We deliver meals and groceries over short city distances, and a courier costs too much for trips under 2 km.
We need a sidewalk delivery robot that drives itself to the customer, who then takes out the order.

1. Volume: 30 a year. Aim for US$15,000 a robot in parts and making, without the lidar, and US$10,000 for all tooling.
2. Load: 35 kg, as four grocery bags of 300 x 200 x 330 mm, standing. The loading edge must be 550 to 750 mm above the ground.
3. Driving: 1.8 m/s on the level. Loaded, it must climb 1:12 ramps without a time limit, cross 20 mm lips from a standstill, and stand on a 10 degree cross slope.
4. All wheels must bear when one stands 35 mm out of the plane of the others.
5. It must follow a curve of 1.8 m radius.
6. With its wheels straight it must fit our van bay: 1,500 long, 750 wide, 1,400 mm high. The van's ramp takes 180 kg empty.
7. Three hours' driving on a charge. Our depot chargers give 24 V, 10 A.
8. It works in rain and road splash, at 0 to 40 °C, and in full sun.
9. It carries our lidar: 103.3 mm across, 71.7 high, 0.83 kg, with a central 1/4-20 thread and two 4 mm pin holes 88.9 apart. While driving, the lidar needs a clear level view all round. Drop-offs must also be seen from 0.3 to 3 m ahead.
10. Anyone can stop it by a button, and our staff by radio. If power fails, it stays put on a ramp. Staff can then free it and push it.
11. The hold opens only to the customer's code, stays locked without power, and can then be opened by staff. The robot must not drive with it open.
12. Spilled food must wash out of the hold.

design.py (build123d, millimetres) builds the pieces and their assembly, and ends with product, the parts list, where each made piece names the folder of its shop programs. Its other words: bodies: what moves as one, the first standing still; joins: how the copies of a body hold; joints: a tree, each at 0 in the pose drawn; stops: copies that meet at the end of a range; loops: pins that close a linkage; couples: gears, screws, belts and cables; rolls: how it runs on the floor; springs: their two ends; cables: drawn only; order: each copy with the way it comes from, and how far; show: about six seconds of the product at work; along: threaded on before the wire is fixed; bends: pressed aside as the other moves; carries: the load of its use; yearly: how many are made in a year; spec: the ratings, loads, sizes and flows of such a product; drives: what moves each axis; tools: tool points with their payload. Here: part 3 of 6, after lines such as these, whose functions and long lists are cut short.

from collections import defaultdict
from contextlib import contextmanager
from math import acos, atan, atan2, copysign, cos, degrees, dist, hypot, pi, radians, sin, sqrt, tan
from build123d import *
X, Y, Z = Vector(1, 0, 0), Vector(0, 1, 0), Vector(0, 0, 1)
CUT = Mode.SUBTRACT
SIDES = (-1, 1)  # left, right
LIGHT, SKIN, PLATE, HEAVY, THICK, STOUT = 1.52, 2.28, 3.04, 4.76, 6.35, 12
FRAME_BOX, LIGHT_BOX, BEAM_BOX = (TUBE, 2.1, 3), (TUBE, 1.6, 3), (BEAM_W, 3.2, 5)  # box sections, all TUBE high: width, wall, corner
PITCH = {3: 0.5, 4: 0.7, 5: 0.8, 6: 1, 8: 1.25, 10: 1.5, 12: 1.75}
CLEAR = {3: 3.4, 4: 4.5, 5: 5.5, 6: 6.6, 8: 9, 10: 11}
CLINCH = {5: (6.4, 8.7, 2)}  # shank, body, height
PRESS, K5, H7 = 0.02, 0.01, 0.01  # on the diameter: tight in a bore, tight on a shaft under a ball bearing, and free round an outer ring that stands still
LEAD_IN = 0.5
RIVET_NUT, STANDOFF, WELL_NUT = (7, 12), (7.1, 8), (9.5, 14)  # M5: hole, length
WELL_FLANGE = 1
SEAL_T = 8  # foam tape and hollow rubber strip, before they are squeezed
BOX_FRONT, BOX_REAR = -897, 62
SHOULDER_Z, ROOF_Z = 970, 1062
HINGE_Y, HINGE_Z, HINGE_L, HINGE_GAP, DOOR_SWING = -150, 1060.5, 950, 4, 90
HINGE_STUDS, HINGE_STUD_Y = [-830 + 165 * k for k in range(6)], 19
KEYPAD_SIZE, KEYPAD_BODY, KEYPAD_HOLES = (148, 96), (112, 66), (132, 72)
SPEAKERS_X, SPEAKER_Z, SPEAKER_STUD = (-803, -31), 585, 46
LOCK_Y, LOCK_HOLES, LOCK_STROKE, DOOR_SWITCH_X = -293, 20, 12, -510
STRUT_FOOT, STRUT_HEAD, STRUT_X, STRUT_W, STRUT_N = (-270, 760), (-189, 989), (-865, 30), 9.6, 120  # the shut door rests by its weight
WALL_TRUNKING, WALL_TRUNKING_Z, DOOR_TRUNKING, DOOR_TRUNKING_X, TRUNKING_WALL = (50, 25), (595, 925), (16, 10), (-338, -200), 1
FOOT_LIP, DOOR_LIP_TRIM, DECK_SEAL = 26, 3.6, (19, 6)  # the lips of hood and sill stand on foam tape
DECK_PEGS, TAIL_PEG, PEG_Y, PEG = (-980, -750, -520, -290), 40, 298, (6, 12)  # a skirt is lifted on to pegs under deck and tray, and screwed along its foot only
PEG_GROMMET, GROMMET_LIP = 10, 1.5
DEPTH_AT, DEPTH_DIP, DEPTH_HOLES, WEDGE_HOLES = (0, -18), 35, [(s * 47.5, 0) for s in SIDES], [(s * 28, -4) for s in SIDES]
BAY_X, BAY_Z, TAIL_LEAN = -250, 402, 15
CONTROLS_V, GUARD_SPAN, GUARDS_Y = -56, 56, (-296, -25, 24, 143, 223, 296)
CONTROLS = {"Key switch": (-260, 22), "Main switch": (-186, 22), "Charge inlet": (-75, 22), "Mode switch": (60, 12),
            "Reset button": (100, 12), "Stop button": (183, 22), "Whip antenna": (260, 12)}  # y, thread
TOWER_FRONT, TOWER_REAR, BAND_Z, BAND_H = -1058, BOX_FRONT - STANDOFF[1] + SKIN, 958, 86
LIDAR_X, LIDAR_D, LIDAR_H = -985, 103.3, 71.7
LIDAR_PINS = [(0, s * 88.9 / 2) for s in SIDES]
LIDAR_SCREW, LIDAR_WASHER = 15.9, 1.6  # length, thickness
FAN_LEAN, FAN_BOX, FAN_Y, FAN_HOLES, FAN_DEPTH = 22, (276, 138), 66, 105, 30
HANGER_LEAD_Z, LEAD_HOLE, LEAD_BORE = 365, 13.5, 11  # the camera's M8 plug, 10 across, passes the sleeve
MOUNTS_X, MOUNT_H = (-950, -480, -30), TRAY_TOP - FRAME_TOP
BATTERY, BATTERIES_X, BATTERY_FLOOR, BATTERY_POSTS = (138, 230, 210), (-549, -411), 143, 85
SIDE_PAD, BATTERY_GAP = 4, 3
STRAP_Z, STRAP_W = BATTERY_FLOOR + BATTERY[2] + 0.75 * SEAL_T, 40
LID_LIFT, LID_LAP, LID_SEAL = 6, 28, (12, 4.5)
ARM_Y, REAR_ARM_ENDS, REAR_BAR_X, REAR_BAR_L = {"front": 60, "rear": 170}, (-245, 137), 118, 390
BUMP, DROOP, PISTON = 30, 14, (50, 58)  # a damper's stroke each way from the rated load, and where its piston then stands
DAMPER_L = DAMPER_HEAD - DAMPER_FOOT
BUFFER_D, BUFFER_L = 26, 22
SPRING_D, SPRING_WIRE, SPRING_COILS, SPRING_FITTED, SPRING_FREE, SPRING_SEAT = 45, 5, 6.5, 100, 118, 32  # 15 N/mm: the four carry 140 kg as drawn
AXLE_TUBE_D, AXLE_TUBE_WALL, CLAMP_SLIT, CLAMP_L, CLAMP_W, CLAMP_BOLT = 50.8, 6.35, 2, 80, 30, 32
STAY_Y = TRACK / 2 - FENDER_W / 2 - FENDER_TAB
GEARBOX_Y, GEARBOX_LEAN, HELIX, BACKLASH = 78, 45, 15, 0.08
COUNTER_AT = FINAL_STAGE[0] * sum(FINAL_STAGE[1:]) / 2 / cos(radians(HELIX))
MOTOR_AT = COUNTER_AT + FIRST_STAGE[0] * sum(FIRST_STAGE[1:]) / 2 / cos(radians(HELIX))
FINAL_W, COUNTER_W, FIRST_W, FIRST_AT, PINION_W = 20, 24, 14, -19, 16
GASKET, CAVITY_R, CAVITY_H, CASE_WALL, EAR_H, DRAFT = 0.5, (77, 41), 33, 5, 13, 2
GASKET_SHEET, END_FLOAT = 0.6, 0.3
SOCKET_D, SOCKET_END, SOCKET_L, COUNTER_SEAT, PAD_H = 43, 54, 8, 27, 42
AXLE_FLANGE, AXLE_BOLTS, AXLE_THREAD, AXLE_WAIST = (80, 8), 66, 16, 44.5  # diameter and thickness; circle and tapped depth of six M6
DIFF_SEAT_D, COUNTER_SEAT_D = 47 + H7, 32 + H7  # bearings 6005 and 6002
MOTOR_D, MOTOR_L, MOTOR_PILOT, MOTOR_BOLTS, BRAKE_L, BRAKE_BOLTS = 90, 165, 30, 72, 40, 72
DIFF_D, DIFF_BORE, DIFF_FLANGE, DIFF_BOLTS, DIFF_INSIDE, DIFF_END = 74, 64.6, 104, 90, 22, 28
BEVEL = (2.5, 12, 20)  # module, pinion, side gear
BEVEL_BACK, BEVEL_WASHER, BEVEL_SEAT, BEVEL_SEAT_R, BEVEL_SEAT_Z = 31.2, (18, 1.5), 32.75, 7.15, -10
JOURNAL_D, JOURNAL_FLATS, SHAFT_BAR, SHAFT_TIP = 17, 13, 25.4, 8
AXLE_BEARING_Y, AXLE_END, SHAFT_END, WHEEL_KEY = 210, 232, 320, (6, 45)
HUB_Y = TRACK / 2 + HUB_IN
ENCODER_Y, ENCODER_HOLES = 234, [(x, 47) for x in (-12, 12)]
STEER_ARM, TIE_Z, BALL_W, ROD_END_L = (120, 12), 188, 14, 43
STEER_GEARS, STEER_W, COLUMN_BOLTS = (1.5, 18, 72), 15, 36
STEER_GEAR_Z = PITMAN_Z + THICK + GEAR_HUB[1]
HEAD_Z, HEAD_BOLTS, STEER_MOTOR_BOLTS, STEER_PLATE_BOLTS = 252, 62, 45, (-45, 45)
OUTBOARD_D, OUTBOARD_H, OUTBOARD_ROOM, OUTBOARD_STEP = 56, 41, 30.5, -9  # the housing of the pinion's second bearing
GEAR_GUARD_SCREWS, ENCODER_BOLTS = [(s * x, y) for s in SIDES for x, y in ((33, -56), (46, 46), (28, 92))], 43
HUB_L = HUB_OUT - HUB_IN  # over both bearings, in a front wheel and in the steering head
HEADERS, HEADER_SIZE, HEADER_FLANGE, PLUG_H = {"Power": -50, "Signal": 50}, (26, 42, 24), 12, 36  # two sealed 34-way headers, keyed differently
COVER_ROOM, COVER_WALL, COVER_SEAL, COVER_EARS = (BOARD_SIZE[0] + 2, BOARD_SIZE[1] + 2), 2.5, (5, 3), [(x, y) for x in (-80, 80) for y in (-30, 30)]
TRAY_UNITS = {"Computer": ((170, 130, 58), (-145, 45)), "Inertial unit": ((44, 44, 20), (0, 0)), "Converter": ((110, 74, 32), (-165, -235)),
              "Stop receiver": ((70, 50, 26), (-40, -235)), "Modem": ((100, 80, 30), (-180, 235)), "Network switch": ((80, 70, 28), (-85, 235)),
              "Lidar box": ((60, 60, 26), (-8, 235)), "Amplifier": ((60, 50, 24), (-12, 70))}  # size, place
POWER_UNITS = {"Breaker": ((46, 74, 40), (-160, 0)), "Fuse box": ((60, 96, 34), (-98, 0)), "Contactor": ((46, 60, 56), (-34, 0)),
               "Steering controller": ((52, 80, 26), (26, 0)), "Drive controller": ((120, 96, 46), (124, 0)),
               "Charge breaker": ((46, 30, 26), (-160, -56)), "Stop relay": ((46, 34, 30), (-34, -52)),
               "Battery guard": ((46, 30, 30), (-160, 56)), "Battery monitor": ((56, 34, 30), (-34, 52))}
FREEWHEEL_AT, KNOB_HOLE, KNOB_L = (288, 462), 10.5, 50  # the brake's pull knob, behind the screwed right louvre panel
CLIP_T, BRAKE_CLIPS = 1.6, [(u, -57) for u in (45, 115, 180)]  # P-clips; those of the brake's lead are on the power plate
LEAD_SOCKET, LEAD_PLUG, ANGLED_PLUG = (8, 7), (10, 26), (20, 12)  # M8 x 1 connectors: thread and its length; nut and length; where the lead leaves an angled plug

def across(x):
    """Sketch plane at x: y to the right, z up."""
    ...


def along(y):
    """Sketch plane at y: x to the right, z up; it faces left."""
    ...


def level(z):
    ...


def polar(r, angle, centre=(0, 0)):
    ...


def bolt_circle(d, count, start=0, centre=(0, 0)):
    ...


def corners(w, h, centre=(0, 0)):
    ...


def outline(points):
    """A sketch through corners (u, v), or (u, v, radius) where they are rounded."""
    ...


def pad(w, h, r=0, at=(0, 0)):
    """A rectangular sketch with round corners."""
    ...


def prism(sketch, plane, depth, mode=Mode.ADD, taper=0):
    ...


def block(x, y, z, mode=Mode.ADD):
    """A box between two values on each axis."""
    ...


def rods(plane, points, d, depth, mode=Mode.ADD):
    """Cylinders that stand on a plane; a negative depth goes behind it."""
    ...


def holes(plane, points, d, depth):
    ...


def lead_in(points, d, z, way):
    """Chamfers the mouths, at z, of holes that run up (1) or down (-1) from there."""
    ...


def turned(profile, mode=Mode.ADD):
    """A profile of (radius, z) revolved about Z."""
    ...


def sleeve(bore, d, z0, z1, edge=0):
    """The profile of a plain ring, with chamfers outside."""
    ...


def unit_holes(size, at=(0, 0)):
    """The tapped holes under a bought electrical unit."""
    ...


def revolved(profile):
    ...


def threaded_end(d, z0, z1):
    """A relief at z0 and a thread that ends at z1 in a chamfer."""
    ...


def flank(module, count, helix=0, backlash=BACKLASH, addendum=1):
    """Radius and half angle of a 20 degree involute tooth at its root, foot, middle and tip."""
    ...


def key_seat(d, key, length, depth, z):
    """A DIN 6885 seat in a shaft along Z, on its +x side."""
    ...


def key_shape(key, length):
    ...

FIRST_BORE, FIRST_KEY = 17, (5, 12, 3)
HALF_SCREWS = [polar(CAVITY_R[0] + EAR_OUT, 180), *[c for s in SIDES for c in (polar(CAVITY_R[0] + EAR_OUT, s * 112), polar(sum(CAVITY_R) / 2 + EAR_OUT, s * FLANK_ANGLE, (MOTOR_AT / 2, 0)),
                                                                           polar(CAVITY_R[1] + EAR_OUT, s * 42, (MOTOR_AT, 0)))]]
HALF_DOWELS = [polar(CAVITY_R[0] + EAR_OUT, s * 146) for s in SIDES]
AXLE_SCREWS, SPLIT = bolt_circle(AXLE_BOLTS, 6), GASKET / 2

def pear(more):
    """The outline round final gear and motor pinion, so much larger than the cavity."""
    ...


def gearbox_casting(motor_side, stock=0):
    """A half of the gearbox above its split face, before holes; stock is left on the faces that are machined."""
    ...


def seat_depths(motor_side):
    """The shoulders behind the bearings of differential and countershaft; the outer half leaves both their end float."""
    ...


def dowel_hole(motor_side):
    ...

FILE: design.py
def gearbox_half(motor_side):
    """The gearbox is packed with grease for life. Its bearings are tight on their shafts and slide into their seats."""
    diff_depth, counter_depth = seat_depths(motor_side)
    with BuildPart() as p:
        add(gearbox_casting(motor_side))
        holes(Plane.XY, [(0, 0)], SOCKET_D, SOCKET_END)
        holes(level(SOCKET_END), AXLE_SCREWS, 6, -AXLE_THREAD)
        lead_in([(0, 0)], SOCKET_D, SOCKET_END, -1)
        holes(Plane.XY, [(0, 0)], DIFF_SEAT_D, diff_depth)
        holes(Plane.XY, [(COUNTER_AT, 0)], COUNTER_SEAT_D, counter_depth)
        holes(Plane.XY, [(COUNTER_AT, 0)], 24, counter_depth + 0.5)
        holes(Plane.XY, HALF_SCREWS, 6 if motor_side else CLEAR[6], EAR_H + 1)
        holes(Plane.XY, HALF_DOWELS, dowel_hole(motor_side), EAR_H + 1)
        lead_in([(0, 0)], DIFF_SEAT_D, CAVITY_H, 1)
        lead_in([(COUNTER_AT, 0)], COUNTER_SEAT_D, COUNTER_SEAT, 1)
        lead_in(HALF_DOWELS, dowel_hole(motor_side), SPLIT, 1)
        if motor_side:
            holes(Plane.XY, [(MOTOR_AT, 0)], MOTOR_PILOT, PAD_H)
            holes(Plane.XY, bolt_circle(MOTOR_BOLTS, 4, 45, (MOTOR_AT, 0)), 5, PAD_H)
        else:
            holes(level(EAR_H), HALF_SCREWS, 11, 1)
    return p.part


def make_gearbox_motor_half():
    return gearbox_half(True)


def make_gearbox_outer_half():
    return gearbox_half(False)


def make_gearbox_gasket():
    with BuildPart() as p:
        under = level(-GASKET_SHEET / 2)
        prism(pear(CASE_WALL + 0.5), under, GASKET_SHEET)
        rods(under, HALF_SCREWS + HALF_DOWELS, 18, GASKET_SHEET)
        prism(pear(0), under, GASKET_SHEET, CUT)
        holes(under, HALF_SCREWS + HALF_DOWELS, CLEAR[6], GASKET_SHEET)
    return p.part


def axle_waist(back):
    """The long tube is thinner between the back of its flange and its clamp."""
    r, clamp = AXLE_TUBE_D / 2, ARM_Y["rear"] - CLAMP_W / 2
    return [(r, back + 20), (AXLE_WAIST / 2, back + 32), (AXLE_WAIST / 2, clamp - 20), (r, clamp - 8)]


def axle_tube(s):
    """Along Z, which is the distance from the robot's middle on side s."""
    inner, r, bore = s * GEARBOX_Y + SOCKET_END, AXLE_TUBE_D / 2, AXLE_TUBE_D / 2 - AXLE_TUBE_WALL
    seat, clip, tip, pilot = (42 + H7) / 2, AXLE_BEARING_Y + 12, inner - SOCKET_L, SOCKET_D / 2 - 0.015
    rim, back = AXLE_FLANGE[0] / 2, inner + AXLE_FLANGE[1]
    waist = axle_waist(back) if s < 0 else []
    return [(bore, tip), (pilot - LEAD_IN, tip), (pilot, tip + LEAD_IN), (pilot, inner), (rim, inner), (rim, back), (r + 2, back), (r, back + 2), *waist, (r, AXLE_END - 0.5), (r - 0.5, AXLE_END),
            (seat + 0.5, AXLE_END), (seat, AXLE_END - 0.5), (seat, clip + 1.85), (22.25, clip + 1.85), (22.25, clip), (seat, clip), (seat, AXLE_BEARING_Y), (bore, AXLE_BEARING_Y)]


def flanged_tube(s):
    with BuildPart() as p:
        turned(axle_tube(s))
        holes(level(s * GEARBOX_Y + SOCKET_END), AXLE_SCREWS, CLEAR[6], AXLE_FLANGE[1])
    return p.part


def make_axle_tube_left():
    return flanged_tube(-1)


def make_axle_tube_right():
    return flanged_tube(1)


def half_shaft_profile(s):
    tip, journal, hub_end = s * GEARBOX_Y + SHAFT_TIP, JOURNAL_D / 2 - 0.025, HUB_Y + HUB_L - 1
    shoulder = s * GEARBOX_Y + CAVITY_H + 13.5
    return [(0, tip), (journal - 0.6, tip), (journal, tip + 0.6), (journal, shoulder), (SHAFT_BAR / 2, shoulder), (SHAFT_BAR / 2, AXLE_BEARING_Y), (10 + K5 / 2, AXLE_BEARING_Y), (10 + K5 / 2, AXLE_BEARING_Y + 12),
            (9.98, AXLE_BEARING_Y + 14), (9.98, hub_end - 0.6), (9.4, hub_end), *threaded_end(12, hub_end, SHAFT_END), (0, SHAFT_END)]


KEY_AT = HUB_Y + HUB_L / 2


def half_shaft(s):
    centre = s * GEARBOX_Y
    with BuildPart() as p:
        turned(half_shaft_profile(s))
        key_seat(20, *WHEEL_KEY, 3.5, KEY_AT)
        for side in SIDES:  # two flats drive it in place of splines
            block((side * JOURNAL_FLATS / 2, side * JOURNAL_D), (-JOURNAL_D, JOURNAL_D), (centre, centre + DIFF_INSIDE + 0.5), CUT)
    return p.part


def make_half_shaft_left():
    return half_shaft(-1)


def make_half_shaft_right():
    return half_shaft(1)


SEAL_SLEEVE = [(10.03, AXLE_BEARING_Y + 12), (12, AXLE_BEARING_Y + 12), (12.51, AXLE_BEARING_Y + 13), (12.51, ENCODER_Y - 0.5), (17.5, ENCODER_Y - 0.5), (17.5, HUB_Y - 0.5), (17, HUB_Y), (10.03, HUB_Y)]


def make_seal_sleeve():
    return revolved(SEAL_SLEEVE)


# ================================================================ standard parts
CAP_HEADS = {3: (5.5, 2.5), 4: (7, 3), 5: (8.5, 4), 6: (10, 5), 6.35: (9.5, 4.76), 8: (13, 6), 10: (16, 8)}  # head, key
BUTTON_HEADS = {3: (5.7, 2), 4: (7.6, 2.5), 5: (9.5, 3), 6: (10.5, 4), 8: (14, 5)}
NUTS = {4: (7, 3.2, 5), 8: (13, 6.8, 9.2), 10: (16, 8.4, 11.4), 12: (18, 10.8, 14.4)}  # flats, hexagon, height
BEARINGS = {6001: (12, 17.1, 28, 8), 6002: (15, 20.4, 32, 9), 6004: (20, 27, 42, 12), 6005: (25, 32, 47, 12), 6202: (15, 21.4, 35, 11)}  # bore, inner ring, outside, width


def hexagon(flats):
    return outline(bolt_circle(flats / cos(pi / 6), 6))


def shank(d, z, length):
    return [(0, z - length), (d / 2 - 0.5, z - length), (d / 2, z - length + 0.5), (d / 2, z)]


def make_cap_screw(d, length):
    head, key = CAP_HEADS[d]
    with BuildPart() as p:
        turned([*shank(d, 0, length), (head / 2, 0), (head / 2, 0.9 * d), (head / 2 - 0.1 * d, d), (0, d)])
        prism(hexagon(key), level(d), -0.55 * d, CUT)
    return p.part


def make_button_screw(d, length):
    head, key = BUTTON_HEADS[d]
    with BuildPart() as p:
        turned([*shank(d, 0, length), (head / 2, 0), (head / 2, 0.08 * d), (0.45 * head, 0.22 * d), (0.2 * head, 0.55 * d), (0, 0.55 * d)])
        prism(hexagon(key), level(0.55 * d), -0.35 * d, CUT)
    return p.part


def make_shoulder_screw(d, length, thread, tail):
    with BuildPart() as p:
        turned([*shank(thread, -length, tail), (d / 2 - 0.02, -length), (d / 2 - 0.02, 0), (0.8 * d, 0), (0.8 * d, 0.7 * d), (0, 0.7 * d)])
        prism(hexagon(d / 2), level(0.7 * d), -0.4 * d, CUT)
    return p.part


def make_nut(d, flats, height, collar=0):
    with BuildPart() as p:
        prism(hexagon(flats), Plane.XY, height)
        if collar:
            turned([(0, height), (0.47 * flats, height), (0.4 * flats, collar), (0, collar)])
        holes(Plane.XY, [(0, 0)], d, max(height, collar))
    return p.part


def make_locknut(d):
    return make_nut(d, *NUTS[d])


def make_ring(bore, d, z0, z1, edge=0):
    return revolved(sleeve(bore, d, z0, z1, edge))


def make_clinch_nut(d):
    spigot, body, height = CLINCH[d]
    return revolved([(d / 2, -0.9), (spigot / 2, -0.9), (spigot / 2, 0), (body / 2, 0), (body / 2, height), (d / 2, height)])


def make_inner_ring(size):
    bore, ring, _, width = BEARINGS[size]
    return make_ring(bore, ring, 0, width)


def make_outer_ring(size):
    _, ring, outside, width = BEARINGS[size]
    return make_ring(ring + 0.1, outside, 0, width, 0.3)


def make_key(key, length):
    with BuildPart() as p:
        prism(key_shape(key, length), Plane.XY, key)
    return p.part


def make_circlip():
    with BuildPart() as p:
        turned(sleeve(37.5, 44.5, 0, 1.75))
        block((0, 25), (-5, 5), (0, 2), CUT)
    return p.part


def make_shaft_seal(shaft, d, h):
    r = shaft / 2
    return revolved([(d / 2, 0), (d / 2, h), (r, h), (r, h / 2), (r - 0.35, 2), (r, 1), (r + 1.5, 1), (r + 1.5, h - 1.5), (d / 2 - 1.5, h - 1.5), (d / 2 - 1.5, 0)])


def make_grommet(hole, t, lead=0):
    """Open, or with a membrane that grips one lead and stretches over its plug."""
    r, lip, h = hole / 2, hole / 2 + (1.5 if hole > 20 else 0.5), GROMMET_LIP  # as sold, its lips are wider and fold to pass the hole
    membrane = [(r - 2, t / 2 + 0.6), (lead / 2, t / 2 + 0.6), (lead / 2, t / 2 - 0.6), (r - 2, t / 2 - 0.6)] * (lead > 0)
    return revolved([(r - 2, -h), (lip, -h), (lip, 0), (r - 0.02, 0), (r - 0.02, t), (lip, t), (lip, t + h), (r - 2, t + h), *membrane])


def make_peg():
    """Its flush head squeezes the sheet into a groove round the shank; as on the studs, head and groove aren't drawn"""
    r, length = PEG[0] / 2, PEG[1]
    return revolved([(0, 0), (r, 0), (r, 3 - length), (r - 1.2, -length), (0, -length)])


def make_well_nut():
    r, length, wall = WELL_NUT[0] / 2, WELL_NUT[1], LIGHT_BOX[1]
    return revolved([(2.5, WELL_FLANGE), (6.35, WELL_FLANGE), (6.35, 0), (r, 0), (r, -wall), (r + 0.8, -wall), (r + 0.8, -5), (r, -7), (r, -length), (2.5, -length)])


def make_cable_loop(stand, bore=30):
    """A tie on a self-adhesive foot; the loom runs along X, so far above the foot."""
    with BuildPart() as p:
        prism(pad(25, 25, 3), Plane.XY, 2)
        block((-4, 4), (-5, 5), (2, stand))
        rods(across(-4), [(0, stand)], bore + 3, 8)
        holes(across(-4), [(0, stand)], bore, 8)
    return p.part


def clip_eye(d):
    """Where a P-clip holds its lead: beside the screw, and over the foot."""
    return 8 + d / 2, 2.5 + d / 2


def make_p_clip(d):
    """Its lead runs along X."""
    y, z = clip_eye(d)
    with BuildPart() as p:
        prism(outline([(-6, -6, 5), (6, -6, 5), (6, y), (-6, y)]), Plane.XY, CLIP_T)
        rods(across(-6), [(y, z)], d + 4, 12)
        holes(across(-6), [(y, z)], d, 12)
        holes(Plane.XY, [(0, 0)], CLEAR[5], CLIP_T)
    return p.part


def make_trunking(size, ends):
    """Along X, with its lid snapped on."""
    w, h = size
    with BuildPart() as p:
        prism(pad(w, h, 1.5, (0, h / 2)), across(0), ends[1] - ends[0])
        prism(pad(w - 2 * TRUNKING_WALL, h - 2 * TRUNKING_WALL, 0.5, (0, h / 2)), across(0), ends[1] - ends[0], CUT)
    return p.part


def make_battery_pad():
    with BuildPart() as p:
        prism(pad(2 * BATTERY[0] - 10, STRAP_W), Plane.XY, -SEAL_T)
    return p.part


def make_side_pad():
    with BuildPart() as p:
        prism(pad(STRAP_W, 12), Plane.XY, SIDE_PAD)
    return p.part


def make_grease_nipple():
    with BuildPart() as p:
        turned([*shank(6, 0, 5.5), (2.4, 3), (2.4, 5), (3.25, 6.5), (3.25, 8), (2, 10), (0, 10)])
        prism(hexagon(7), Plane.XY, 3)
    return p.part

def make_isolator():
    return revolved([(0, 12), (4, 12), (4, 0), (20, 0), (20, 3), (17.5, MOUNT_H / 2, 30), (20, MOUNT_H - 3), (20, MOUNT_H), (4, MOUNT_H), (4, MOUNT_H - 12), (0, MOUNT_H - 12)])


# ================================================================ connectors, all
RANGER_L, FAN_T, DOOR_SWITCH_H, KEYPAD_DEPTH, KEYPAD_NOTCH = 16, 25, 12, 16, 10
SOCKETS = {"Ranger": Plane((0, 0, -RANGER_L), x_dir=-X, z_dir=-Z),
           "Fan": Plane((0, 0, -FAN_T), x_dir=Y, z_dir=-Z),
           "Wheel encoder": Plane((0, STAY_Y + 14, 54), x_dir=X, z_dir=Z),
           "Steering encoder": Plane((0, -26, 31), x_dir=X, z_dir=-Y),
           "Lock": Plane((-14, 0, -44), x_dir=X, z_dir=-Z),
           "Door switch": Plane((-20, 0, DOOR_SWITCH_H / 2), x_dir=Y, z_dir=-X),
           "Keypad": Plane((KEYPAD_BODY[0] / 2 - KEYPAD_NOTCH, 0, -9), x_dir=Y, z_dir=X),
           **{name: Plane((4.5 * (name == "Charge inlet"), 0, -1.2 * d), x_dir=X if y < 0 else -X, z_dir=-Z) for name, (y, d) in CONTROLS.items() if name not in ("Main switch", "Whip antenna")}}


def lead_socket(name):
    """The keyed M8 socket of a bought unit; its pins aren't drawn."""
    d, h = LEAD_SOCKET
    rods(SOCKETS[name], [(0, 0)], d, h)
    holes(SOCKETS[name].offset(h), [(0, 0)], 5.6, -5)
    prism(pad(1.6, 1.2, at=(2.6, 0)), SOCKETS[name].offset(h), -5)


def plug_mouth():
    """The nut's thread, and the keyed nose inside it."""
    d, h = LEAD_SOCKET
    turned(sleeve(5.4, d, 0, h), CUT)
    holes(Plane.XY, [(0, 0)], d, 2.5)
    prism(pad(2.4, 1.5, at=(2.6, 0)), Plane.XY, h, CUT)


def make_lead_plug():
    """It passes the bores of the ranger seats and grommets."""
    d, length = LEAD_PLUG
    with BuildPart() as p:
        turned([(0, 0), (d / 2, 0), (d / 2, 10), (4.5, 10), (4.5, length - 7), (3, length), (0, length)])
        plug_mouth()
    return p.part


def make_angled_plug():
    """Only its nut turns."""
    d, (reach, h) = LEAD_PLUG[0], ANGLED_PLUG
    with BuildPart() as p:
        turned(sleeve(0, d, 0, h + 5, 0.5))
        rods(across(0), [(0, h)], 7, reach)
        plug_mouth()
    return p.part


# ================================================================ bought drive units, all
def bevel_gear(count, mate, back, hub):
    """A straight bevel gear with the apex of its cone at the origin."""
    module, cone = BEVEL[0], atan2(count, mate)
    reach, virtual = module * hypot(count, mate) / 2, count / cos(cone)
    pitch, out = Vector(sin(cone), 0, cos(cone)) * reach, Vector(cos(cone), 0, -sin(cone))
    side = [polar(r, a) for r, a in flank(module, virtual, backlash=0.2, addendum=0.85)]
    side[0] = (side[0][0] - 0.6, side[0][1])
    tooth = [pitch + out * (u - module * virtual / 2) + Y * v for u, v in side + [(u, -v) for u, v in side[::-1]]]
    heel, toe = ((pitch - out * 1.25 * module) * k for k in (1.02, 0.68))
    turned([(0, toe.Z), (toe.X, toe.Z), (heel.X, heel.Z), (hub / 2 + 1, heel.Z + 1), (hub / 2, back), (0, back)])
    wedge = Solid.make_loft([Wire.make_polygon([c * k for c in tooth]) for k in (0.7, 1)], ruled=True)
    add([Rot(0, 0, 360 * k / count) * wedge for k in range(count)])


def make_side_gear():
    with BuildPart() as p:
        bevel_gear(BEVEL[2], BEVEL[1], DIFF_INSIDE - 0.1, 36)
        bore = Pos(0, 0, DIFF_INSIDE / 2) * Cylinder(JOURNAL_D / 2, DIFF_INSIDE, mode=Mode.PRIVATE)
        add(bore & Box(JOURNAL_FLATS + 0.06, JOURNAL_D + 2, 4 * DIFF_INSIDE, mode=Mode.PRIVATE), mode=CUT)
    return p.part


def make_bevel_pinion():
    with BuildPart() as p:
        bevel_gear(BEVEL[1], BEVEL[2], BEVEL_BACK, 16)
        holes(Plane.XY, [(0, 0)], 10.02, 32)
    return p.part


PINION_Z = PAD_H + FIRST_AT  # from the motor's face
MOTOR_POSTS, RELEASE_R = (22, 38), 68  # the terminals from its tail, and the brake's release cable from its axis
BRAKE_GLAND, STEER_GLAND = (55, -30), (38, 119)  # where a lead leaves its cable gland: from the axis, and along it
MOTOR_HEADS, MOTOR_BOLT_L = 5.2, 170  # depth of the counterbores in its tail, and the bolts that sit in them


def make_motor_case():
    r = MOTOR_D / 2
    with BuildPart() as p:
        turned([(5.03, 4), (MOTOR_PILOT / 2 - 0.03, 4), (MOTOR_PILOT / 2 - 0.03, 0), (r, 0), (r, -16), (r - 1, -16), (r - 1, 30 - MOTOR_L), (r, 30 - MOTOR_L), (r, -MOTOR_L), (5.03, -MOTOR_L),
                (5.03, 16 - MOTOR_L), (31, 16 - MOTOR_L), (31, -16), (5.03, -16)])
        block((r - 4, r + 10), (-14, 14), (MOTOR_POSTS[0] - 9 - MOTOR_L, MOTOR_POSTS[1] + 9 - MOTOR_L))  # two capped M6 terminals
        holes(Plane.XY, bolt_circle(MOTOR_BOLTS, 4, 45), CLEAR[5], -MOTOR_L)  # through bolts, so that it comes off the closed gearbox
        holes(level(-MOTOR_L), bolt_circle(MOTOR_BOLTS, 4, 45), 9.5, MOTOR_HEADS)
        holes(level(-MOTOR_L), bolt_circle(BRAKE_BOLTS, 3), 4, 12)
    return p.part


def make_motor_rotor():
    end, tail = PINION_Z + PINION_W / 2, -MOTOR_L - 18
    with BuildPart() as p:
        turned([(0, end), (4.5, end), (5, end - 0.5), (5, -16.1), (10, -16.1), (10, -26), (30, -26), (30, 50 - MOTOR_L), (16, 50 - MOTOR_L), (16, 16.1 - MOTOR_L), (5, 16.1 - MOTOR_L), (5, tail), (0, tail)])
        key_seat(10, 3, 12, 1.8, PINION_Z)
        block((4, 6), (-5, 5), (tail, -MOTOR_L - 2), CUT)
    return p.part


def make_brake():
    with BuildPart() as p:
        turned([(7, 0), (43, 0), (43, 3 - BRAKE_L), (40, -BRAKE_L), (0, -BRAKE_L), (0, -20), (7, -20), (7, -13.2), (31, -13.2), (31, -6.8), (7, -6.8)])
        for z in (0, -20):  # the abutment of the release cable, and the lever that it pulls
            prism(Rot(0, 0, -GEARBOX_LEAN) * pad(RELEASE_R - 34, 12, at=(RELEASE_R / 2 + 23, 0)), level(z), -4)
        rods(along(-40), [(0, BRAKE_GLAND[1])], 12, BRAKE_GLAND[0] - 40)
        holes(Plane.XY, bolt_circle(BRAKE_BOLTS, 3), CLEAR[4], -BRAKE_L)
    return p.part


def make_brake_disc():
    with BuildPart() as p:
        turned(sleeve(10.04, 60, -13, -7))
        block((4.02, 6), (-5, 5), (-13, -7))
    return p.part


def make_steering_gearmotor():
    with BuildPart() as p:
        turned([(6.03, -3), (16, -3), (16, 0), (28, 0), (28, 58), (24, 58), (24, 128), (22, 130), (0, 130), (0, 14.1), (9.1, 14.1), (9.1, 7.9), (6.03, 7.9)])
        rods(across(20), [(0, STEER_GLAND[1])], 14, STEER_GLAND[0] - 20)
        holes(Plane.XY, bolt_circle(STEER_MOTOR_BOLTS, 4, 45), 5, 10)
    return p.part


STEER_PINION_Z = STEER_GEAR_Z + STEER_W / 2 - HEAD_Z - HEAVY  # from the gearmotor's face


def make_steering_output():
    seat = -HEAVY - OUTBOARD_ROOM
    with BuildPart() as p:
        turned([*shank(12 - PRESS, seat, OUTBOARD_H + HEAVY + seat - 0.5), (6, seat), (6, 8), (9, 8), (9, 14), (0, 14)])
        key_seat(12, 4, 14, 2.5, STEER_PINION_Z)
    return p.part


def make_steering_encoder():
    with BuildPart() as p:
        turned([(17, 0), (25, 0), (25, 3), (18.5, 3), (18.5, 36), (16.5, 38), (0, 38), (0, 29), (14, 29), (14, 4), (17, 1)])
        block((-6, 6), (-26, -16), (26, 36))
        lead_socket("Steering encoder")
        holes(Plane.XY, bolt_circle(ENCODER_BOLTS, 2), CLEAR[3], 3)
    return p.part


def make_encoder_magnet():
    return revolved([(0, -8), (2.47, -8), (2.47, 0), (6, 0), (6, 9), (0, 9)])


def make_wheel_encoder():
    """The head that reads a wheel's magnetic ring; on the right, with the axle at z = 0."""
    with BuildPart() as p:
        block((-20, 20), (STAY_Y, HUB_Y - 2), (38, 54))
        block((-10, 10), (ENCODER_Y, HUB_Y - 2), (26.2, 38))
        holes(along(STAY_Y), ENCODER_HOLES, 4, -9)
        lead_socket("Wheel encoder")
    return p.part


def make_rod_end():
    """ISO 12240-4, female M10; its shank points along +x."""
    with BuildPart() as p:
        Cylinder(14, 10.5)
        rods(across(12), [(0, 0)], 13, 10)
        rods(across(20), [(0, 0)], 16, ROD_END_L - 20)
        holes(across(ROD_END_L), [(0, 0)], 10, -21)
        Sphere(9.55, mode=CUT)
    return p.part


def make_rod_end_ball():
    with BuildPart() as p:
        Sphere(9.52)
        Box(20, 20, BALL_W, mode=Mode.INTERSECT)
        Hole(5.01)
    return p.part


def eye(z, d, bore, width):
    rods(along(width / 2), [(0, z)], d, width)
    holes(along(width), [(0, z)], bore, 2 * width)


def make_damper_case():
    low, high = PISTON[0] - BUMP, PISTON[1] + DROOP
    with BuildPart() as p:
        turned([(0, 8), (7, 8), (7, 15), (16, 15), (16, 40), (14, 40), (14, high + 8), (4.03, high + 8), (4.03, high), (10, high), (10, low), (0, low)])
        eye(0, 22, 10.03, 20)
    return p.part


def make_damper_rod():
    seat = SPRING_SEAT + SPRING_FITTED
    with BuildPart() as p:
        turned([(0, PISTON[0]), (9.97, PISTON[0]), (9.97, PISTON[1]), (4, PISTON[1]), (4, seat - 8), (17, seat - 8), (17, seat), (23, seat), (23, seat + 4), (7, seat + 8), (7, DAMPER_L - 8), (0, DAMPER_L - 8)])
        eye(DAMPER_L, 22, 10.03, 20)
    return p.part


def make_bump_buffer():
    """Sits on the damper's rod and takes the last 8 mm of the stroke, with about 3 kN; the first 22 are the spring's alone."""
    top = SPRING_SEAT + SPRING_FITTED - 8
    return revolved([(4, top), (BUFFER_D / 2, top), (BUFFER_D / 2, top - BUFFER_L / 2), (BUFFER_D / 2 - 3, top - BUFFER_L), (4, top - BUFFER_L)])


def make_preload_ring():
    return revolved([(16, SPRING_SEAT - 8), (23, SPRING_SEAT - 8), (23, SPRING_SEAT), (17.2, SPRING_SEAT), (17.2, SPRING_SEAT + 3), (16, SPRING_SEAT + 3)])


STRUT_L = hypot(STRUT_HEAD[0] - STRUT_FOOT[0], STRUT_HEAD[1] - STRUT_FOOT[1])
STRUT_OPEN = (HINGE_Y + STRUT_HEAD[1] - HINGE_Z, HINGE_Z + HINGE_Y - STRUT_HEAD[0])
STRUT_STROKE = hypot(STRUT_OPEN[0] - STRUT_FOOT[0], STRUT_OPEN[1] - STRUT_FOOT[1]) - STRUT_L


def make_strut_tube():
    with BuildPart() as p:
        turned([(0, 6), (3.5, 6), (3.5, 26), (7.5, 26), (7.5, 200), (3.03, 200), (3.03, 190), (5.5, 190), (5.5, 40), (0, 40)])
        eye(0, 16, 8.03, STRUT_W)
    return p.part


def make_strut_rod():
    piston = 190 - STRUT_STROKE
    with BuildPart() as p:
        turned([(0, piston - 6), (5.47, piston - 6), (5.47, piston), (3, piston), (3, STRUT_L - 6), (0, STRUT_L - 6)])
        eye(STRUT_L, 16, 8.03, STRUT_W)
    return p.part


def make_hinge_leaf(s):
    """One leaf of the continuous hinge, on side s of its axis; the right one holds the pin."""
    start, pitch, under = (BOX_FRONT + BOX_REAR - HINGE_L) / 2, HINGE_L / 11, ROOF_Z - SKIN - HINGE_Z
    with BuildPart() as p:
        block((start, start + 11 * pitch), (s * 3.6, s * 28), (under - 1.5, under))
        for k in range(s < 0, 11, 2):
            a = start + k * pitch + 0.2 * (s < 0)
            length = pitch - 0.4 * (s < 0)
            rods(across(a), [(0, 0)], 6.4, length)
            block((a, a + length), (s * 1.8, s * 3.6), (under - 1.5, under))
        rods(across(start), [(0, 0)], 3.1 if s < 0 else 3, 11 * pitch, CUT if s < 0 else Mode.ADD)
        holes(level(-5), [(x, s * HINGE_STUD_Y) for x in HINGE_STUDS], CLEAR[4], 5)
    return p.part


def make_lock():
    with BuildPart() as p:
        prism(pad(54, 26, 2), Plane.XY, -44)
        prism(pad(10.1, 10.1), Plane.XY, -6, CUT)
        prism(pad(14.2, 14.2), level(-6), -8 - LOCK_STROKE, CUT)
        holes(Plane.XY, [(s * LOCK_HOLES, 0) for s in SIDES], 4, -9)
        lead_socket("Lock")
    return p.part


def make_lock_bolt():
    """The door's lip rides over its 45 degree ramp, and is caught by its square back."""
    with BuildPart() as p:
        prism(outline([(-5, -6), (5, -6), (5, 17), (3, 17), (-5, 9)]), across(-5), 10)
        prism(pad(14, 14), level(-6), -8)
    return p.part


def make_door_magnet():
    with BuildPart() as p:
        prism(pad(40, 14, 2), Plane.XY, 9)
    return p.part


def make_door_switch():
    with BuildPart() as p:
        prism(pad(40, 14, 2), Plane.XY, DOOR_SWITCH_H)
        lead_socket("Door switch")
    return p.part


def make_release_knob():
    """The end of a pull cable, with its threaded sleeve behind z = 0; a quarter turn keeps it pulled."""
    return revolved([(0, -KNOB_L), (5, -KNOB_L), (5, 0), (8, 0), (8, 4), (4, 4), (4, 14), (12, 16), (12, 25, 3), (0, 25)])


def make_key_lock():
    """A quarter turn of its key winds up the cable, which enters by a flat on the barrel."""
    with BuildPart() as p:
        turned([(0, -30), (9.5, -30), (9.5, -12), (11, -12), (11, 0), (14, 0), (14, 3), (13, 4), (0, 4)])
        prism(pad(2.5, 9), level(4), -3, CUT)
        block((-4, 4), (9, 10), (-29, -20), CUT)
    return p.part


# ================================================================ bought electrics
def make_battery():
    with BuildPart() as p:
        prism(pad(*BATTERY[:2], 5), Plane.XY, BATTERY[2])
        rods(level(BATTERY[2]), [(0, s * BATTERY_POSTS) for s in SIDES], 18, 9)
        for s in SIDES:  # lifting handles, folded flat
            prism(pad(116, 42, 8, (0, s * 48)), level(BATTERY[2]), 6)
            prism(pad(100, 42, 4, (0, s * 38)), level(BATTERY[2]), 6, CUT)
    return p.part


def make_unit(name):
    """A cased unit on tapped feet, with a row of keyed sockets along its +y edge."""
    size, fins = (TRAY_UNITS | POWER_UNITS)[name][0], UNITS[name][2]
    l, w, h = size
    with BuildPart() as p:
        prism(pad(l, w, 4), Plane.XY, h)
        for k in range(fins):
            y = 6 - w / 2 + k * (w - 34) / fins
            block((-l, l), (y, y + (w - 34) / fins - 3), (0.7 * h, h), CUT)
        block((5 - l / 2, l / 2 - 5), (w / 2 - 20, w / 2 - 4), (h, h + 6))
        holes(Plane.XY, unit_holes(size), 4, 9)
    return p.part


def plug_nose(name):
    """The section of a plug where it enters its header; the key way differs between the two."""
    w, l = HEADER_SIZE[0] - 4, HEADER_SIZE[1] - 4
    with BuildSketch() as s:
        add(pad(w, l, 2))
        add(pad(4, 4, at=(w / 2, copysign(9, HEADERS[name]))), mode=CUT)
    return s.sketch


def make_header(name):
    """Its pins, and the gasket on its flange, aren't drawn."""
    w, l, h = HEADER_SIZE
    with BuildPart() as p:
        prism(pad(w, l, 4), Plane.XY, h)
        prism(pad(w + 6, l + 6, 6), level(HEADER_FLANGE), -3)
        prism(plug_nose(name), level(h), -14, CUT)
    return p.part


def make_plug(name):
    w, l, h = HEADER_SIZE
    with BuildPart() as p:
        prism(pad(w + 4, l + 2, 5), level(h), PLUG_H - h)
        prism(plug_nose(name), level(h), -13)
    return p.part


def make_lidar():
    r = LIDAR_D / 2
    with BuildPart() as p:
        turned([(0, 9), (3.175, 9), (3.175, 0), (r, 0), (r, 19), (r - 6, 19), (r - 6, 57), (r, 57), (r, LIDAR_H - 7), (r - 6, LIDAR_H, 5), (0, LIDAR_H)])
        rods(across(r - 2), [(0, 9)], 12, 9)
        holes(Plane.XY, LIDAR_PINS, 4, 5.5)
    return p.part


def make_antenna(d, h):
    return revolved([(0, -16), (8, -16), (8, 0), (d / 2 + 1.5, 0), (d / 2 + 1.5, 4), (d / 2, 5), (d / 2 - 1, h, 5), (0, h)])


def make_camera():
    """It looks along +x from its own foot."""
    with BuildPart() as p:
        block((-16, 16), (-15, 15), (0, BAND_H / 2 + 15))
        rods(across(16), [(0, BAND_H / 2)], 28, 26)
        holes(across(42), [(0, BAND_H / 2)], 20, -2)
        holes(Plane.XY, [(s * 10, 0) for s in SIDES], 4, 9)
    return p.part


def make_depth_camera():
    """It looks along +z from its own back."""
    with BuildPart() as p:
        prism(pad(124, 29, 12), Plane.XY, 36)
        prism(pad(116, 21, 9), level(36), -1, CUT)
        holes(level(35), [(u, 0) for u in (-47.5, -12, 14, 47.5)], 11, -1)
        holes(Plane.XY, DEPTH_HOLES, 4, 8)
    return p.part


def make_action_camera():
    with BuildPart() as p:
        turned([(0, 9), (2.5, 9), (2.5, 0), (18, 0), (18, 10), (7, 14), (7, 48), (0, 48)])
        prism(pad(68, 58, 8, (0, 76)), across(-18), 36)
        prism(pad(46, 34, 3, (0, 76)), across(18), -1.5, CUT)
        rods(across(-18), [(-14, 84)], 26, -8)
    return p.part


def make_plug_in(depth, lens=0):
    """A sealed round sensor, bonded into a 22 mm hole."""
    return revolved([(0, -depth), (11, -depth), (11, 0), (13, 0), (12.5, 2), (8, 2), (8, 1.2), (0, 1.2 + lens)])


def make_ranger():
    with BuildPart() as p:
        add(make_plug_in(RANGER_L))
        lead_socket("Ranger")
    return p.part


def make_keypad():
    with BuildPart() as p:
        prism(pad(*KEYPAD_SIZE, 7), Plane.XY, 7)
        chamfer(p.faces().sort_by(Axis.Z)[-1].edges(), 1.5)
        prism(pad(*KEYPAD_BODY, 3), Plane.XY, -KEYPAD_DEPTH)
        prism(pad(2 * KEYPAD_NOTCH, 24, at=(KEYPAD_BODY[0] / 2, 0)), level(-SKIN), -KEYPAD_DEPTH, CUT)
        lead_socket("Keypad")
        holes(Plane.XY, corners(*KEYPAD_HOLES), 4, 6.4)
        add(make_keypad_face(), mode=CUT)
    return p.part


def make_keypad_face():
    with BuildPart() as p:
        prism(pad(90, 64), level(2), 2)
        prism(pad(62, 30, 2, (0, 14)), level(4), 3.2)
        rods(level(4), [(20 * k - 30, -24) for k in range(4)], 12, 4.5)
    return p.part


def make_speaker():
    with BuildPart() as p:
        turned([(36, 0), (39, 0), (39, 3), (22, 14), (22, 24), (0, 24), (0, 10), (12, 10)])
        for s in SIDES:
            block((s * 37, s * (SPEAKER_STUD + 6)), (-7, 7), (0, 2))
        holes(Plane.XY, [(s * SPEAKER_STUD, 0) for s in SIDES], CLEAR[4], 2)
    return p.part


def make_fan():
    with BuildPart() as p:
        prism(pad(120, 120, 6), Plane.XY, -FAN_T)
        turned(sleeve(44, 115, -FAN_T, 0), CUT)
        add([Rot(0, 0, 360 * k / 7) * Pos(39, 0, -12) * Rot(35, 0, 0) * Box(40, 26, 1.5, mode=Mode.PRIVATE) for k in range(7)])
        holes(Plane.XY, corners(FAN_HOLES, FAN_HOLES), CLEAR[4], -FAN_T)
        lead_socket("Fan")
    return p.part


def make_guard_loop():
    h, r = GUARD_SPAN / 2, 12
    with BuildPart() as p:
        with BuildLine(Plane.YZ) as path:
            FilletPolyline((-h, 0), (-h, 34), (h, 34), (h, 0), radius=r)
        with BuildSketch(Plane.XY):
            with Locations((0, -h)):
                Circle(3.5)
        sweep(path=path.line)
        holes(Plane.XY, [(0, -h), (0, h)], 4, 9)
    return p.part


CONTROL_HEADS = {"Key switch": [(16, 0), (16, 8), (12, 12), (12, 20), (0, 20)],
                 "Main switch": [(26, 0), (26, 8), (21, 14), (0, 14)],
                 "Charge inlet": [(31, 0), (31, 6), (29, 12), (24, 12), (24, 9), (0, 11)],
                 "Mode switch": [(9, 0), (9, 3), (5, 4), (5, 9), (2, 9), (3, 26), (0, 27)],
                 "Reset button": [(10, 0), (10, 5), (7, 6), (7, 10), (0, 11)],
                 "Stop button": [(15, 0), (15, 10), (11, 12), (11, 18), (20, 18), (20, 24), (12, 30, 12), (0, 30)],
                 "Whip antenna": [(9, 0), (9, 4), (5, 5), (5, 28), (0, 28)]}


def make_control(name):
    """A fitting of the service panel, with its threaded neck behind z = 0."""
    r = CONTROLS[name][1] / 2
    with BuildPart() as p:
        turned([(0, -2.4 * r), (r - 1.5, -2.4 * r), (r - 1.5, -12), (r, -12), (r, 0), *CONTROL_HEADS[name]])
        if name in SOCKETS:
            lead_socket(name)
        if name == "Key switch":
            prism(pad(3, 22, 1), level(20), 14)
        if name == "Main switch":
            prism(pad(11, 44, 4), level(14), 14, taper=5)
        if name == "Whip antenna":
            add(Solid.make_cone(4.5, 3, 84, Plane((0, 0, 22), z_dir=(0, cos(radians(TAIL_LEAN)), sin(radians(TAIL_LEAN))))))
    return p.part


# ================================================================ pieces
WHITE, BLACK, RED, BLUE = "#eceef2 paint", "#18181a paint", "#c41e2a paint", "#16509e paint"
SHEET, STEEL, SHAFT_STEEL, GEAR_STEEL = "aluminium 5052-H32", "mild steel S235", "steel C45", "case-hardening steel 16MnCr5"
PIECES = {}


def made(material, finish, *names, **more):
    for name in names:
        PIECES[name] = {"folder": name.lower().replace(" ", "_"), "material": material, "finish": finish, **more}


def bought(name, what, grams, finish="black plastic", material="ABS", **more):
    PIECES[name] = {"bought": what, "grams": grams, "finish": finish, "material": material, **more}


def thread(d, start, end, male=False, pitch=None):
    return {"male": male, "d": d, "pitch": pitch or PITCH[d], "from": list(start), "to": list(end)}


def tapped(d, points, z0, z1):
    return [thread(d, (*p, z0), (*p, z1)) for p in points]


made(SHEET, WHITE, "Skirt left", "Skirt right", "Nose", "Louvre panel left", "Louvre panel right", "Service panel", "Fan box", "Front wall", "Rear wall", "Hood", "Sill", "Door",
     "Door rib", "Antenna plate", "Tower shell", "Tower shelf", "Tower cap")
made("aluminium 6061-T6", WHITE, "Strut boss")
made(SHEET, BLACK, "Deck", "Pod fork", "Belly pan", "Rim ring", "Visor frame")
made(SHEET, "aluminium", "Body rail", "Electronics tray", "Power plate", "Hatch lid")
made(STEEL, BLACK, "Lower rail", "Lower cross", "Post", "Upper rail left", "Upper rail right", "Upper cross", "Tail cross", "Pivot lug", "Damper lug", "Fan lug", "Battery tray", "Battery strap", "Pivot tube",
     "Rear arm", "Rear bar", "Rear stay", "Front arm", "Crush sleeve", "Beam sleeve", "Knuckle", "Front stay", "Steering plate", "Axle tube left", "Axle tube right",
     "Roll tube", "Roll cross", "Roll lug")
made("structural steel S355", BLACK, "Axle beam", "Stub axle", "Steering arm")
made("structural steel S355MC", BLACK, "Yoke")
made(STEEL, "zinc steel", "Pitman arm", "Bearing spacer", "Wheel spacer", "Tie rod")
made(SHAFT_STEEL, "zinc steel", "Pivot shaft", "Roll shaft", "Steering column", "Axle washer")
made(SHAFT_STEEL, "blackened steel", "Differential case", "Differential cap")
made("alloy steel 42CrMo4", "blackened steel", "Kingpin", "Half shaft left", "Half shaft right", "Cross pin")
made(GEAR_STEEL, "steel", "Final gear", "First gear", "Motor pinion", "Countershaft")
made(GEAR_STEEL, "blackened steel", "Steering gear", "Steering pinion")
made("stainless steel 303", "stainless steel", "Seal sleeve")
made("phosphor bronze", "bronze", "Kingpin bush")
made("acetal (POM)", "black plastic", "Pivot bush")
made("spring steel", BLACK, "Coil spring")
made("aluminium 6061-T6", "black anodised aluminium", "Axle clamp", "Steering head", "Pinion housing", "Gear hub")
made("aluminium A356", BLACK, "Rear wheel", "Front wheel", "Gearbox motor half", "Gearbox outer half")  # heat treated to T6 by the foundry, a step that isn't listed
made("rubber NBR", "black rubber", "Gearbox gasket", "Guard gasket", "Encoder gasket")
made("rubber EPDM", "black rubber", "Band gasket")
made("foam", "black rubber", "Foam pad", "Lid pad")
made("ABS", "light grey plastic", "Liner")
made("acrylic", "#101216 plastic", "Side window", "Visor")
made("PA12", RED, "Fender left", "Fender right")
made("PA12", BLUE, "Pedestal")
made("PA12", WHITE, "Camera hanger")
made("PA12", BLACK, "Corner housing", "Camera pod", "Door pull", "Rear grip", "Gear guard", "Ranger seat", "Camera wedge", "Board cover")
made("FR4", "green", "Interface board")

for size in BEARINGS:  # ordered with rubber seals on both sides (2RS), which the standard name leaves out
    for ring in ("Inner", "Outer"):
        PIECES[f"{ring} ring {size}"] = {"bought": f"BEARING {size}"}
PIECES["Dowel"] = {"bought": "ISO2338 6x24"}
METAL, BLACK_METAL, RUBBER = dict(finish="zinc steel", material="steel"), dict(finish=BLACK, material="steel"), dict(finish="black rubber", material="rubber EPDM")
CASED = dict(finish="black anodised aluminium", material="aluminium")
MOTOR, BRAKE = "permanent-magnet DC motor 24 V 500 W 2300 rpm", "spring-applied holding brake 24 V 12 W 5 N m with cable release and release switch"
GEARMOTOR, DAMPER, STRUT = "sealed DC motor 24 V 60 W with 71:1 gearhead, 42 rpm, IP67", f"coil-over damper {DAMPER_L + DROOP:.0f} mm, stroke {BUMP + DROOP}", f"gas strut {STRUT_N} N, stroke 100"
LOCK, HINGE = "slam latch with gear motor actuator 12 V 8 W, bolt switch, M8 socket and override cable, sprung shut, pulls 50 N, stroke 12", f"weatherproof stainless continuous hinge 56 x {HINGE_L}"
FOAM = dict(finish="black rubber", material="foam")
ANGLE_ENCODER = "potted absolute magnetic encoder 5 V, 12 bit, with M8 socket, IP67"
bought("Tyre", "foam-filled scooter tyre 330 x 96 for an 8 inch split rim", 2100, "black rubber", "rubber NR")
bought("Hub cap", "push-on cap for an M12 wheel nut, 40 across", 14, material="HDPE")
bought("Motor case", MOTOR, 3000, **BLACK_METAL, threads=tapped(4, bolt_circle(BRAKE_BOLTS, 3), -MOTOR_L, 12 - MOTOR_L))
bought("Motor rotor", MOTOR, 1600, "steel", "steel")
bought("Motor bolt", f"through bolt M5 x {MOTOR_BOLT_L}, supplied with the drive", 28, **METAL, threads=[thread(5, (0, 0, 22 - MOTOR_BOLT_L), (0, 0, -MOTOR_BOLT_L), True)])
bought("Spring pin", "slotted spring pin ISO 8752 6x40", 6, "blackened steel", "spring steel")
bought("Brake", BRAKE, 750, **BLACK_METAL)
bought("Brake disc", BRAKE, 60, "steel", "steel")
bought("Side gear", "hardened straight bevel gear, module 2.5, 20 teeth, double-D bore", 115, "steel", "hardened steel")
bought("Bevel pinion", "hardened straight bevel gear, module 2.5, 12 teeth", 45, "steel", "hardened steel")
for key, length in ((3, 12), (4, 14), FIRST_KEY[:2], WHEEL_KEY):
    bought(f"Key {key}x{length}", f"parallel key DIN 6885 A {key}x{key}x{length}", round(key * key * length * 0.0075, 1), "steel", "steel")
bought("Hub washer", "thick washer DIN 6340 13x35x5", 32, "blackened steel", "hardened steel")
bought("Bearing washer", "small washer ISO 7092 13x20x2, 300 HV", 3, "zinc steel", "hardened steel")
bought("Thrust washer", "bronze thrust washer 10x18x1.5", 2, "bronze", "phosphor bronze")
bought("Shim", "stainless washer 10.5x30x1", 5, "stainless steel", "stainless steel 304")  # a swing arm goes in with 2 mm to spare; its bushes run on these
bought("Roll pad", "rubber pad 32 x 32 x 4, self-adhesive", 5, **RUBBER)
bought("Circlip", "circlip DIN 472 42x1.75", 5, "blackened steel", "spring steel", flexible=True)
bought("Shaft seal", "radial shaft seal 25x42x7 NBR", 10, "black rubber", "rubber NBR")
bought("Hub seal", "radial shaft seal 50x62x7 NBR", 12, "black rubber", "rubber NBR")
bought("Magnet ring", "magnetic encoder ring, 64 poles, bore 35", 60, **BLACK_METAL)
bought("Wheel encoder", "sealed magnetic encoder head 5 V with M8 socket", 35, threads=[thread(4, (x, STAY_Y, z), (x, STAY_Y + 9, z)) for x, z in ENCODER_HOLES])
bought("Steering gearmotor", GEARMOTOR, 1250, **BLACK_METAL, threads=tapped(5, bolt_circle(STEER_MOTOR_BOLTS, 4, 45), 0, 10))
bought("Steering output", GEARMOTOR, 60, "steel", "steel")
bought("Steering encoder", ANGLE_ENCODER, 55, **CASED)
bought("Encoder magnet", ANGLE_ENCODER, 5, **METAL)
bought("Rod end", "rod end ISO 12240-4 M10, female", 62, **METAL, threads=[thread(10, (ROD_END_L, 0, 0), (ROD_END_L - 21, 0, 0))])
bought("Rod end ball", "rod end ISO 12240-4 M10, female", 14, "steel", "hardened steel")
bought("Damper case", DAMPER, 210, **BLACK_METAL, threads=[thread(32, (0, 0, 15), (0, 0, 40), True, 1.5)])
bought("Damper rod", DAMPER, 150, **BLACK_METAL)
bought("Bump buffer", DAMPER, 12, "black rubber", "TPU")
bought("Preload ring", "spring seat ring M32x1.5", 20, **CASED, threads=[thread(32, (0, 0, SPRING_SEAT - 8), (0, 0, SPRING_SEAT + 3), False, 1.5)])
bought("Damper bolt", "shoulder screw ISO 7379 10x30 M8", 32, **METAL, threads=[thread(8, (0, 0, -30), (0, 0, -43), True)])
bought("Strut tube", STRUT, 90, **BLACK_METAL)
bought("Strut rod", STRUT, 45, "chrome", "steel")
bought("Strut bolt", "shoulder screw ISO 7379 8x10 M6", 11, **METAL, threads=[thread(6, (0, 0, -10), (0, 0, -19), True)])
bought("Fixed leaf", HINGE, 360, WHITE, "stainless steel 304")  # the rubber lip between its leaves isn't drawn
bought("Moving leaf", HINGE, 330, WHITE, "stainless steel 304")
bought("Lock", LOCK, 140, **METAL, threads=tapped(4, [(s * LOCK_HOLES, 0) for s in SIDES], 0, -9))
bought("Lock bolt", LOCK, 20, "stainless steel", "stainless steel 304")
bought("Door switch", "sealed reed door switch 24 V 1 A with M8 socket, closed by its magnet", 12)
bought("Door magnet", "cased magnet for a door switch", 12)
bought("Release knob", "locking pull knob for a Bowden cable, M10x1", 40, threads=[thread(10, (0, 0, 0), (0, 0, -KNOB_L), True, 1)])
bought("Key lock", f"sealed scooter seat lock M22x1.5 with keys, pulls a Bowden cable {LOCK_STROKE} mm", 70, **METAL, threads=[thread(22, (0, 0, 0), (0, 0, -12), True, 1.5)])
bought("Door seal", "EPDM edge-trim bulb seal, cut to length", 35, **RUBBER)
bought("Sill seal", "EPDM hollow D-strip 12 x 8, self-adhesive", 60, **RUBBER)
for name, w, t, grams in (("Tower gasket", 12, SEAL_T, 20), ("Battery pad", STRAP_W, SEAL_T, 12), ("Side pad", 12, SIDE_PAD, 1), ("Deck seal", *DECK_SEAL, 14), ("Lid seal", *LID_SEAL, 12), ("Cover seal", *COVER_SEAL, 1)):
    bought(name, f"closed-cell foam tape {w} x {t}, self-adhesive", grams, **FOAM)
bought("Visor tape", "double-sided acrylic foam glazing tape 1.5", 8, **FOAM)
bought("Well nut", "rubber well nut M5 with brass thread", 2, **RUBBER, threads=[thread(5, (0, 0, WELL_FLANGE), (0, 0, -WELL_NUT[1]))])  # lets the skirt move with the body
bought("Grease nipple", "grease nipple DIN 71412 A M6", 3, **METAL, threads=[thread(6, (0, 0, 0), (0, 0, -5.5), True)])
for name in ("Rail loop", "Deck loop"):
    bought(name, f"releasable cable tie on a {'short' if name == 'Rail loop' else 'tall'} self-adhesive foot", 4, material="PA6")
bought("Lead tie", "cable tie on a self-adhesive foot, drawn tight on its lead", 2, material="PA6")
for d in (4, 5, 6):
    bought(f"P-clip {d}", f"rubber-lined P-clip DIN 3016 for a {d} mm lead, M5", 5, **METAL)
for name, (w, h), grams in (("Wall trunking", WALL_TRUNKING, 70), ("Door trunking", DOOR_TRUNKING, 10)):
    bought(name, f"self-adhesive cable trunking {w} x {h} with lid, cut to length", grams, "white plastic", "PVC")
for name, kind in (("Lead plug", "straight"), ("Angled plug", "angled")):
    bought(name, f"keyed M8 plug IEC 61076-2-104, {kind}, IP67", 6, material="TPU", threads=[thread(LEAD_SOCKET[0], (0, 0, 0), (0, 0, LEAD_SOCKET[1]), False, 1)])
bought("Isolator", "rubber bobbin mount 40x30, M8 female both ends", 85, "black rubber", "steel", threads=tapped(8, [(0, 0)], 0, 12) + tapped(8, [(0, 0)], MOUNT_H, MOUNT_H - 12))
bought("Battery", "sealed lead-acid battery 12 V 55 Ah with handles, capped M6 terminals", 16000, "dark grey plastic")
UNITS = {"Computer": ("embedded GPU computer 12 V 30 W with RS-232, fanless, IP65", 1400, 12), "Inertial unit": ("inertial measurement unit, USB 5 V, IP67", 50, 0),
         "Converter": ("DC-DC converter 24 V to 12 V, limited to 10 A, IP67", 450, 5), "Stop receiver": ("radio stop receiver 12 V with relay contact 5 A, IP65", 90, 0),
         "Modem": ("LTE and WLAN router 12 V 6 W, IP65", 280, 0), "Network switch": ("Ethernet switch 12 V 3 W, 5 ports, IP65", 200, 0),
         "Lidar box": ("lidar interface box with 12 V input, 3 A fuse and Ethernet port, IP65", 90, 0),
         "Amplifier": ("class D audio amplifier 12 V, 2 x 5 W into 8 ohm, with USB input and 2 A fuse, IP65", 70, 0),
         "Breaker": ("self-resetting circuit breaker 48 V 60 A, IP67", 130, 0), "Charge breaker": ("self-resetting circuit breaker 48 V 15 A with minus terminal, IP67", 40, 0),
         "Fuse box": ("fuse box with resetting blade breakers, 6 ways, 100 A, with minus bus, IP66", 180, 0),
         "Contactor": ("DC contactor 100 A with mirror contact and precharge resistor, coil 12 V 5 W, IP67", 340, 0),
         "Stop relay": ("safety relay, two contacts 24 V 6 A in series, coil 12 V 1 W, IP67", 60, 0), "Steering controller": ("brushed motor controller 24 V with 15 A input fuse, IP65", 120, 0),
         "Battery monitor": ("battery monitor 24 V with 100 A shunt, fused sense lead and isolated USB, IP65", 150, 0),
         "Battery guard": ("low-voltage disconnect 24 V 20 A, off at 22.5 V and on at 25 V, IP67", 90, 0),
         "Drive controller": ("scooter motor controller 24 V 70 A with brake output and inhibit input, IP65", 620, 7)}  # what, grams, fins
for name in HEADERS:
    bought(f"{name} header", f"sealed 34-way board header, 3 mm pitch, 5 A a pin, {name.lower()} keying, IP67", 25, material="PBT-GF30")
    bought(f"{name} plug", f"sealed 34-way latching plug, {name.lower()} keying, IP67", 30, material="PBT-GF30")
for name, (size, _) in (TRAY_UNITS | POWER_UNITS).items():
    bought(name, *UNITS[name][:2], **CASED, threads=tapped(4, unit_holes(size), 0, 9))
bought("Lidar", "16-beam spinning lidar 12 V 8 W", 790, "aluminium", "aluminium", threads=[thread(6.35, (0, 0, 0), (0, 0, 9), False, 1.27)])
bought("Lidar window", "16-beam spinning lidar 12 V 8 W", 40, "#0c1412 plastic", "PC")
bought("Lidar screw", "socket screw 1/4-20 x 5/8", 6, **METAL, threads=[thread(6.35, (0, 0, 0), (0, 0, -LIDAR_SCREW), True, 1.27)])
bought("Lidar washer", "large washer ISO 7093 6.4x18x1.6", 3, **METAL)  # spreads the screw's load on the nylon pedestal
ANTENNA_THREAD = [thread(16, (0, 0, 0), (0, 0, -16), True, 1.5)]
bought("Antenna", "LTE post antenna, M16 stud", 110, "white plastic", threads=ANTENNA_THREAD)
bought("Short antenna", "WLAN post antenna, M16 stud", 80, "white plastic", threads=ANTENNA_THREAD)
bought("Camera", "USB camera 5 V 2 W with lens and foot", 120, **CASED, threads=tapped(4, [(s * 10, 0) for s in SIDES], 0, 9))
bought("Action camera", "action camera 5 V 3 W in clear housing", 170, "grey plastic", "PC", threads=tapped(5, [(0, 0)], 0, 9))
bought("Rear camera", "sealed USB camera 5 V 1 W, 22 mm, with M8 plug", 25)
bought("Depth camera", "sealed USB stereo depth camera 5 V 3 W, 87 x 58 degrees, with M8 plug", 130, **CASED, threads=tapped(4, DEPTH_HOLES, 0, 8))
bought("Ranger", "sealed ultrasonic ranger 5 V, 22 mm, with M8 socket", 15, "light grey plastic")
bought("Keypad", "sealed keypad with display 5 V 1 W and M8 socket", 210, threads=tapped(4, corners(*KEYPAD_HOLES), 0, 6.4))
bought("Keypad face", "sealed keypad with display 5 V 1 W and M8 socket", 30, "grey plastic", "PC")
bought("Speaker", "weatherproof loudspeaker 8 ohm 5 W", 110)
bought("Fan", "fan 120 x 25, 12 V 3 W, with M8 socket, IP55", 150)

bought("Guard loop", "wire guard handle, 56 centres, M4", 30, **BLACK_METAL, threads=tapped(4, [(0, s * GUARD_SPAN / 2) for s in SIDES], 0, 9))
for name, what, grams, finish in (("Key switch", "key switch 24 V 5 A", 50, "black plastic"), ("Main switch", "battery isolator switch 48 V 100 A", 130, "black plastic"),
                                  ("Charge inlet", "capped charging inlet 24 V 10 A with inhibit contact", 70, "dark grey plastic"), ("Mode switch", "sealed toggle switch 24 V 5 A", 20, "chrome"),
                                  ("Reset button", "sealed push button 24 V 2 A", 12, "#16305e plastic"), ("Stop button", "latching emergency stop button 24 V 5 A, normally closed", 55, "#d5202c plastic"),
                                  ("Whip antenna", "whip antenna for the radio stop", 20, "black plastic")):
    d = CONTROLS[name][1]
    bought(name, what + ", with M8 socket" * (name in SOCKETS), grams, finish, threads=[thread(d, (0, 0, 0), (0, 0, -12), True, 1.5 if d == 22 else 1)])
bought("Rivet nut", "rivet nut M5, flush head", 2, **METAL, threads=[thread(5, (0, 0, 0), (0, 0, -RIVET_NUT[1]))])
bought("Peg", "flush self-clinching pilot pin 6 x 12, tapered", 2.5, "stainless steel", "stainless steel 304")
bought("Cable sleeve", f"rubber sleeve {LEAD_HOLE} x {LEAD_BORE} x 38", 2, **RUBBER)
bought("Panel nut", "panel nut M22x1.5", 3, threads=[thread(22, (0, 0, 0), (0, 0, 5), False, 1.5)])
for name, face in SOCKETS.items():
    PIECES[name]["threads"] = [*PIECES[name].get("threads", []), thread(LEAD_SOCKET[0], face.origin, face.offset(LEAD_SOCKET[1]).origin, True, 1)]
# Screws that have no locknut are ordered with a locking patch on their thread.
STANDARDS = {"Cap screw": "ISO4762", "Button screw": "ISO7380", "Locknut": "ISO10511", "Thin nut": "ISO4035", "Washer": "ISO7089", "Nylon washer": "NYLON",
             "Clinch nut": "CLINCH", "Stud": "STUD", "Standoff": "STANDOFF", "Insert": "INSERT"}

# ================================================================ places, in the order of assembly
PLACES, BODIES, JOINS, STEPS, LEAD_ENDS = defaultdict(list), defaultdict(list), [], [[]], {}
HERE = Location()


def xyz(v):
    return [round(c, 4) + 0.0 for c in Vector(v)]


def fit(name, body, places, *moves, **joins):
    """One step: copies of a piece come to their places along moves, given from the place outward, and are joined to others."""
    kind, _, size = name.rpartition(" ")
    if kind in STANDARDS:
        PIECES[name] = {"bought": f"{STANDARDS[kind]} {size}"}
    copies = []
    for place in places if isinstance(places, list) else [places]:
        PLACES[name].append(place)
        copies.append(f"{name}-{len(PLACES[name])}")
    BODIES[body] += copies
    for how, others in joins.items():
        JOINS.extend([copy, other, how] for copy in copies for other in others)
    STEPS[-1].append({"put": list(copies), **way_in(moves)})
    return copies
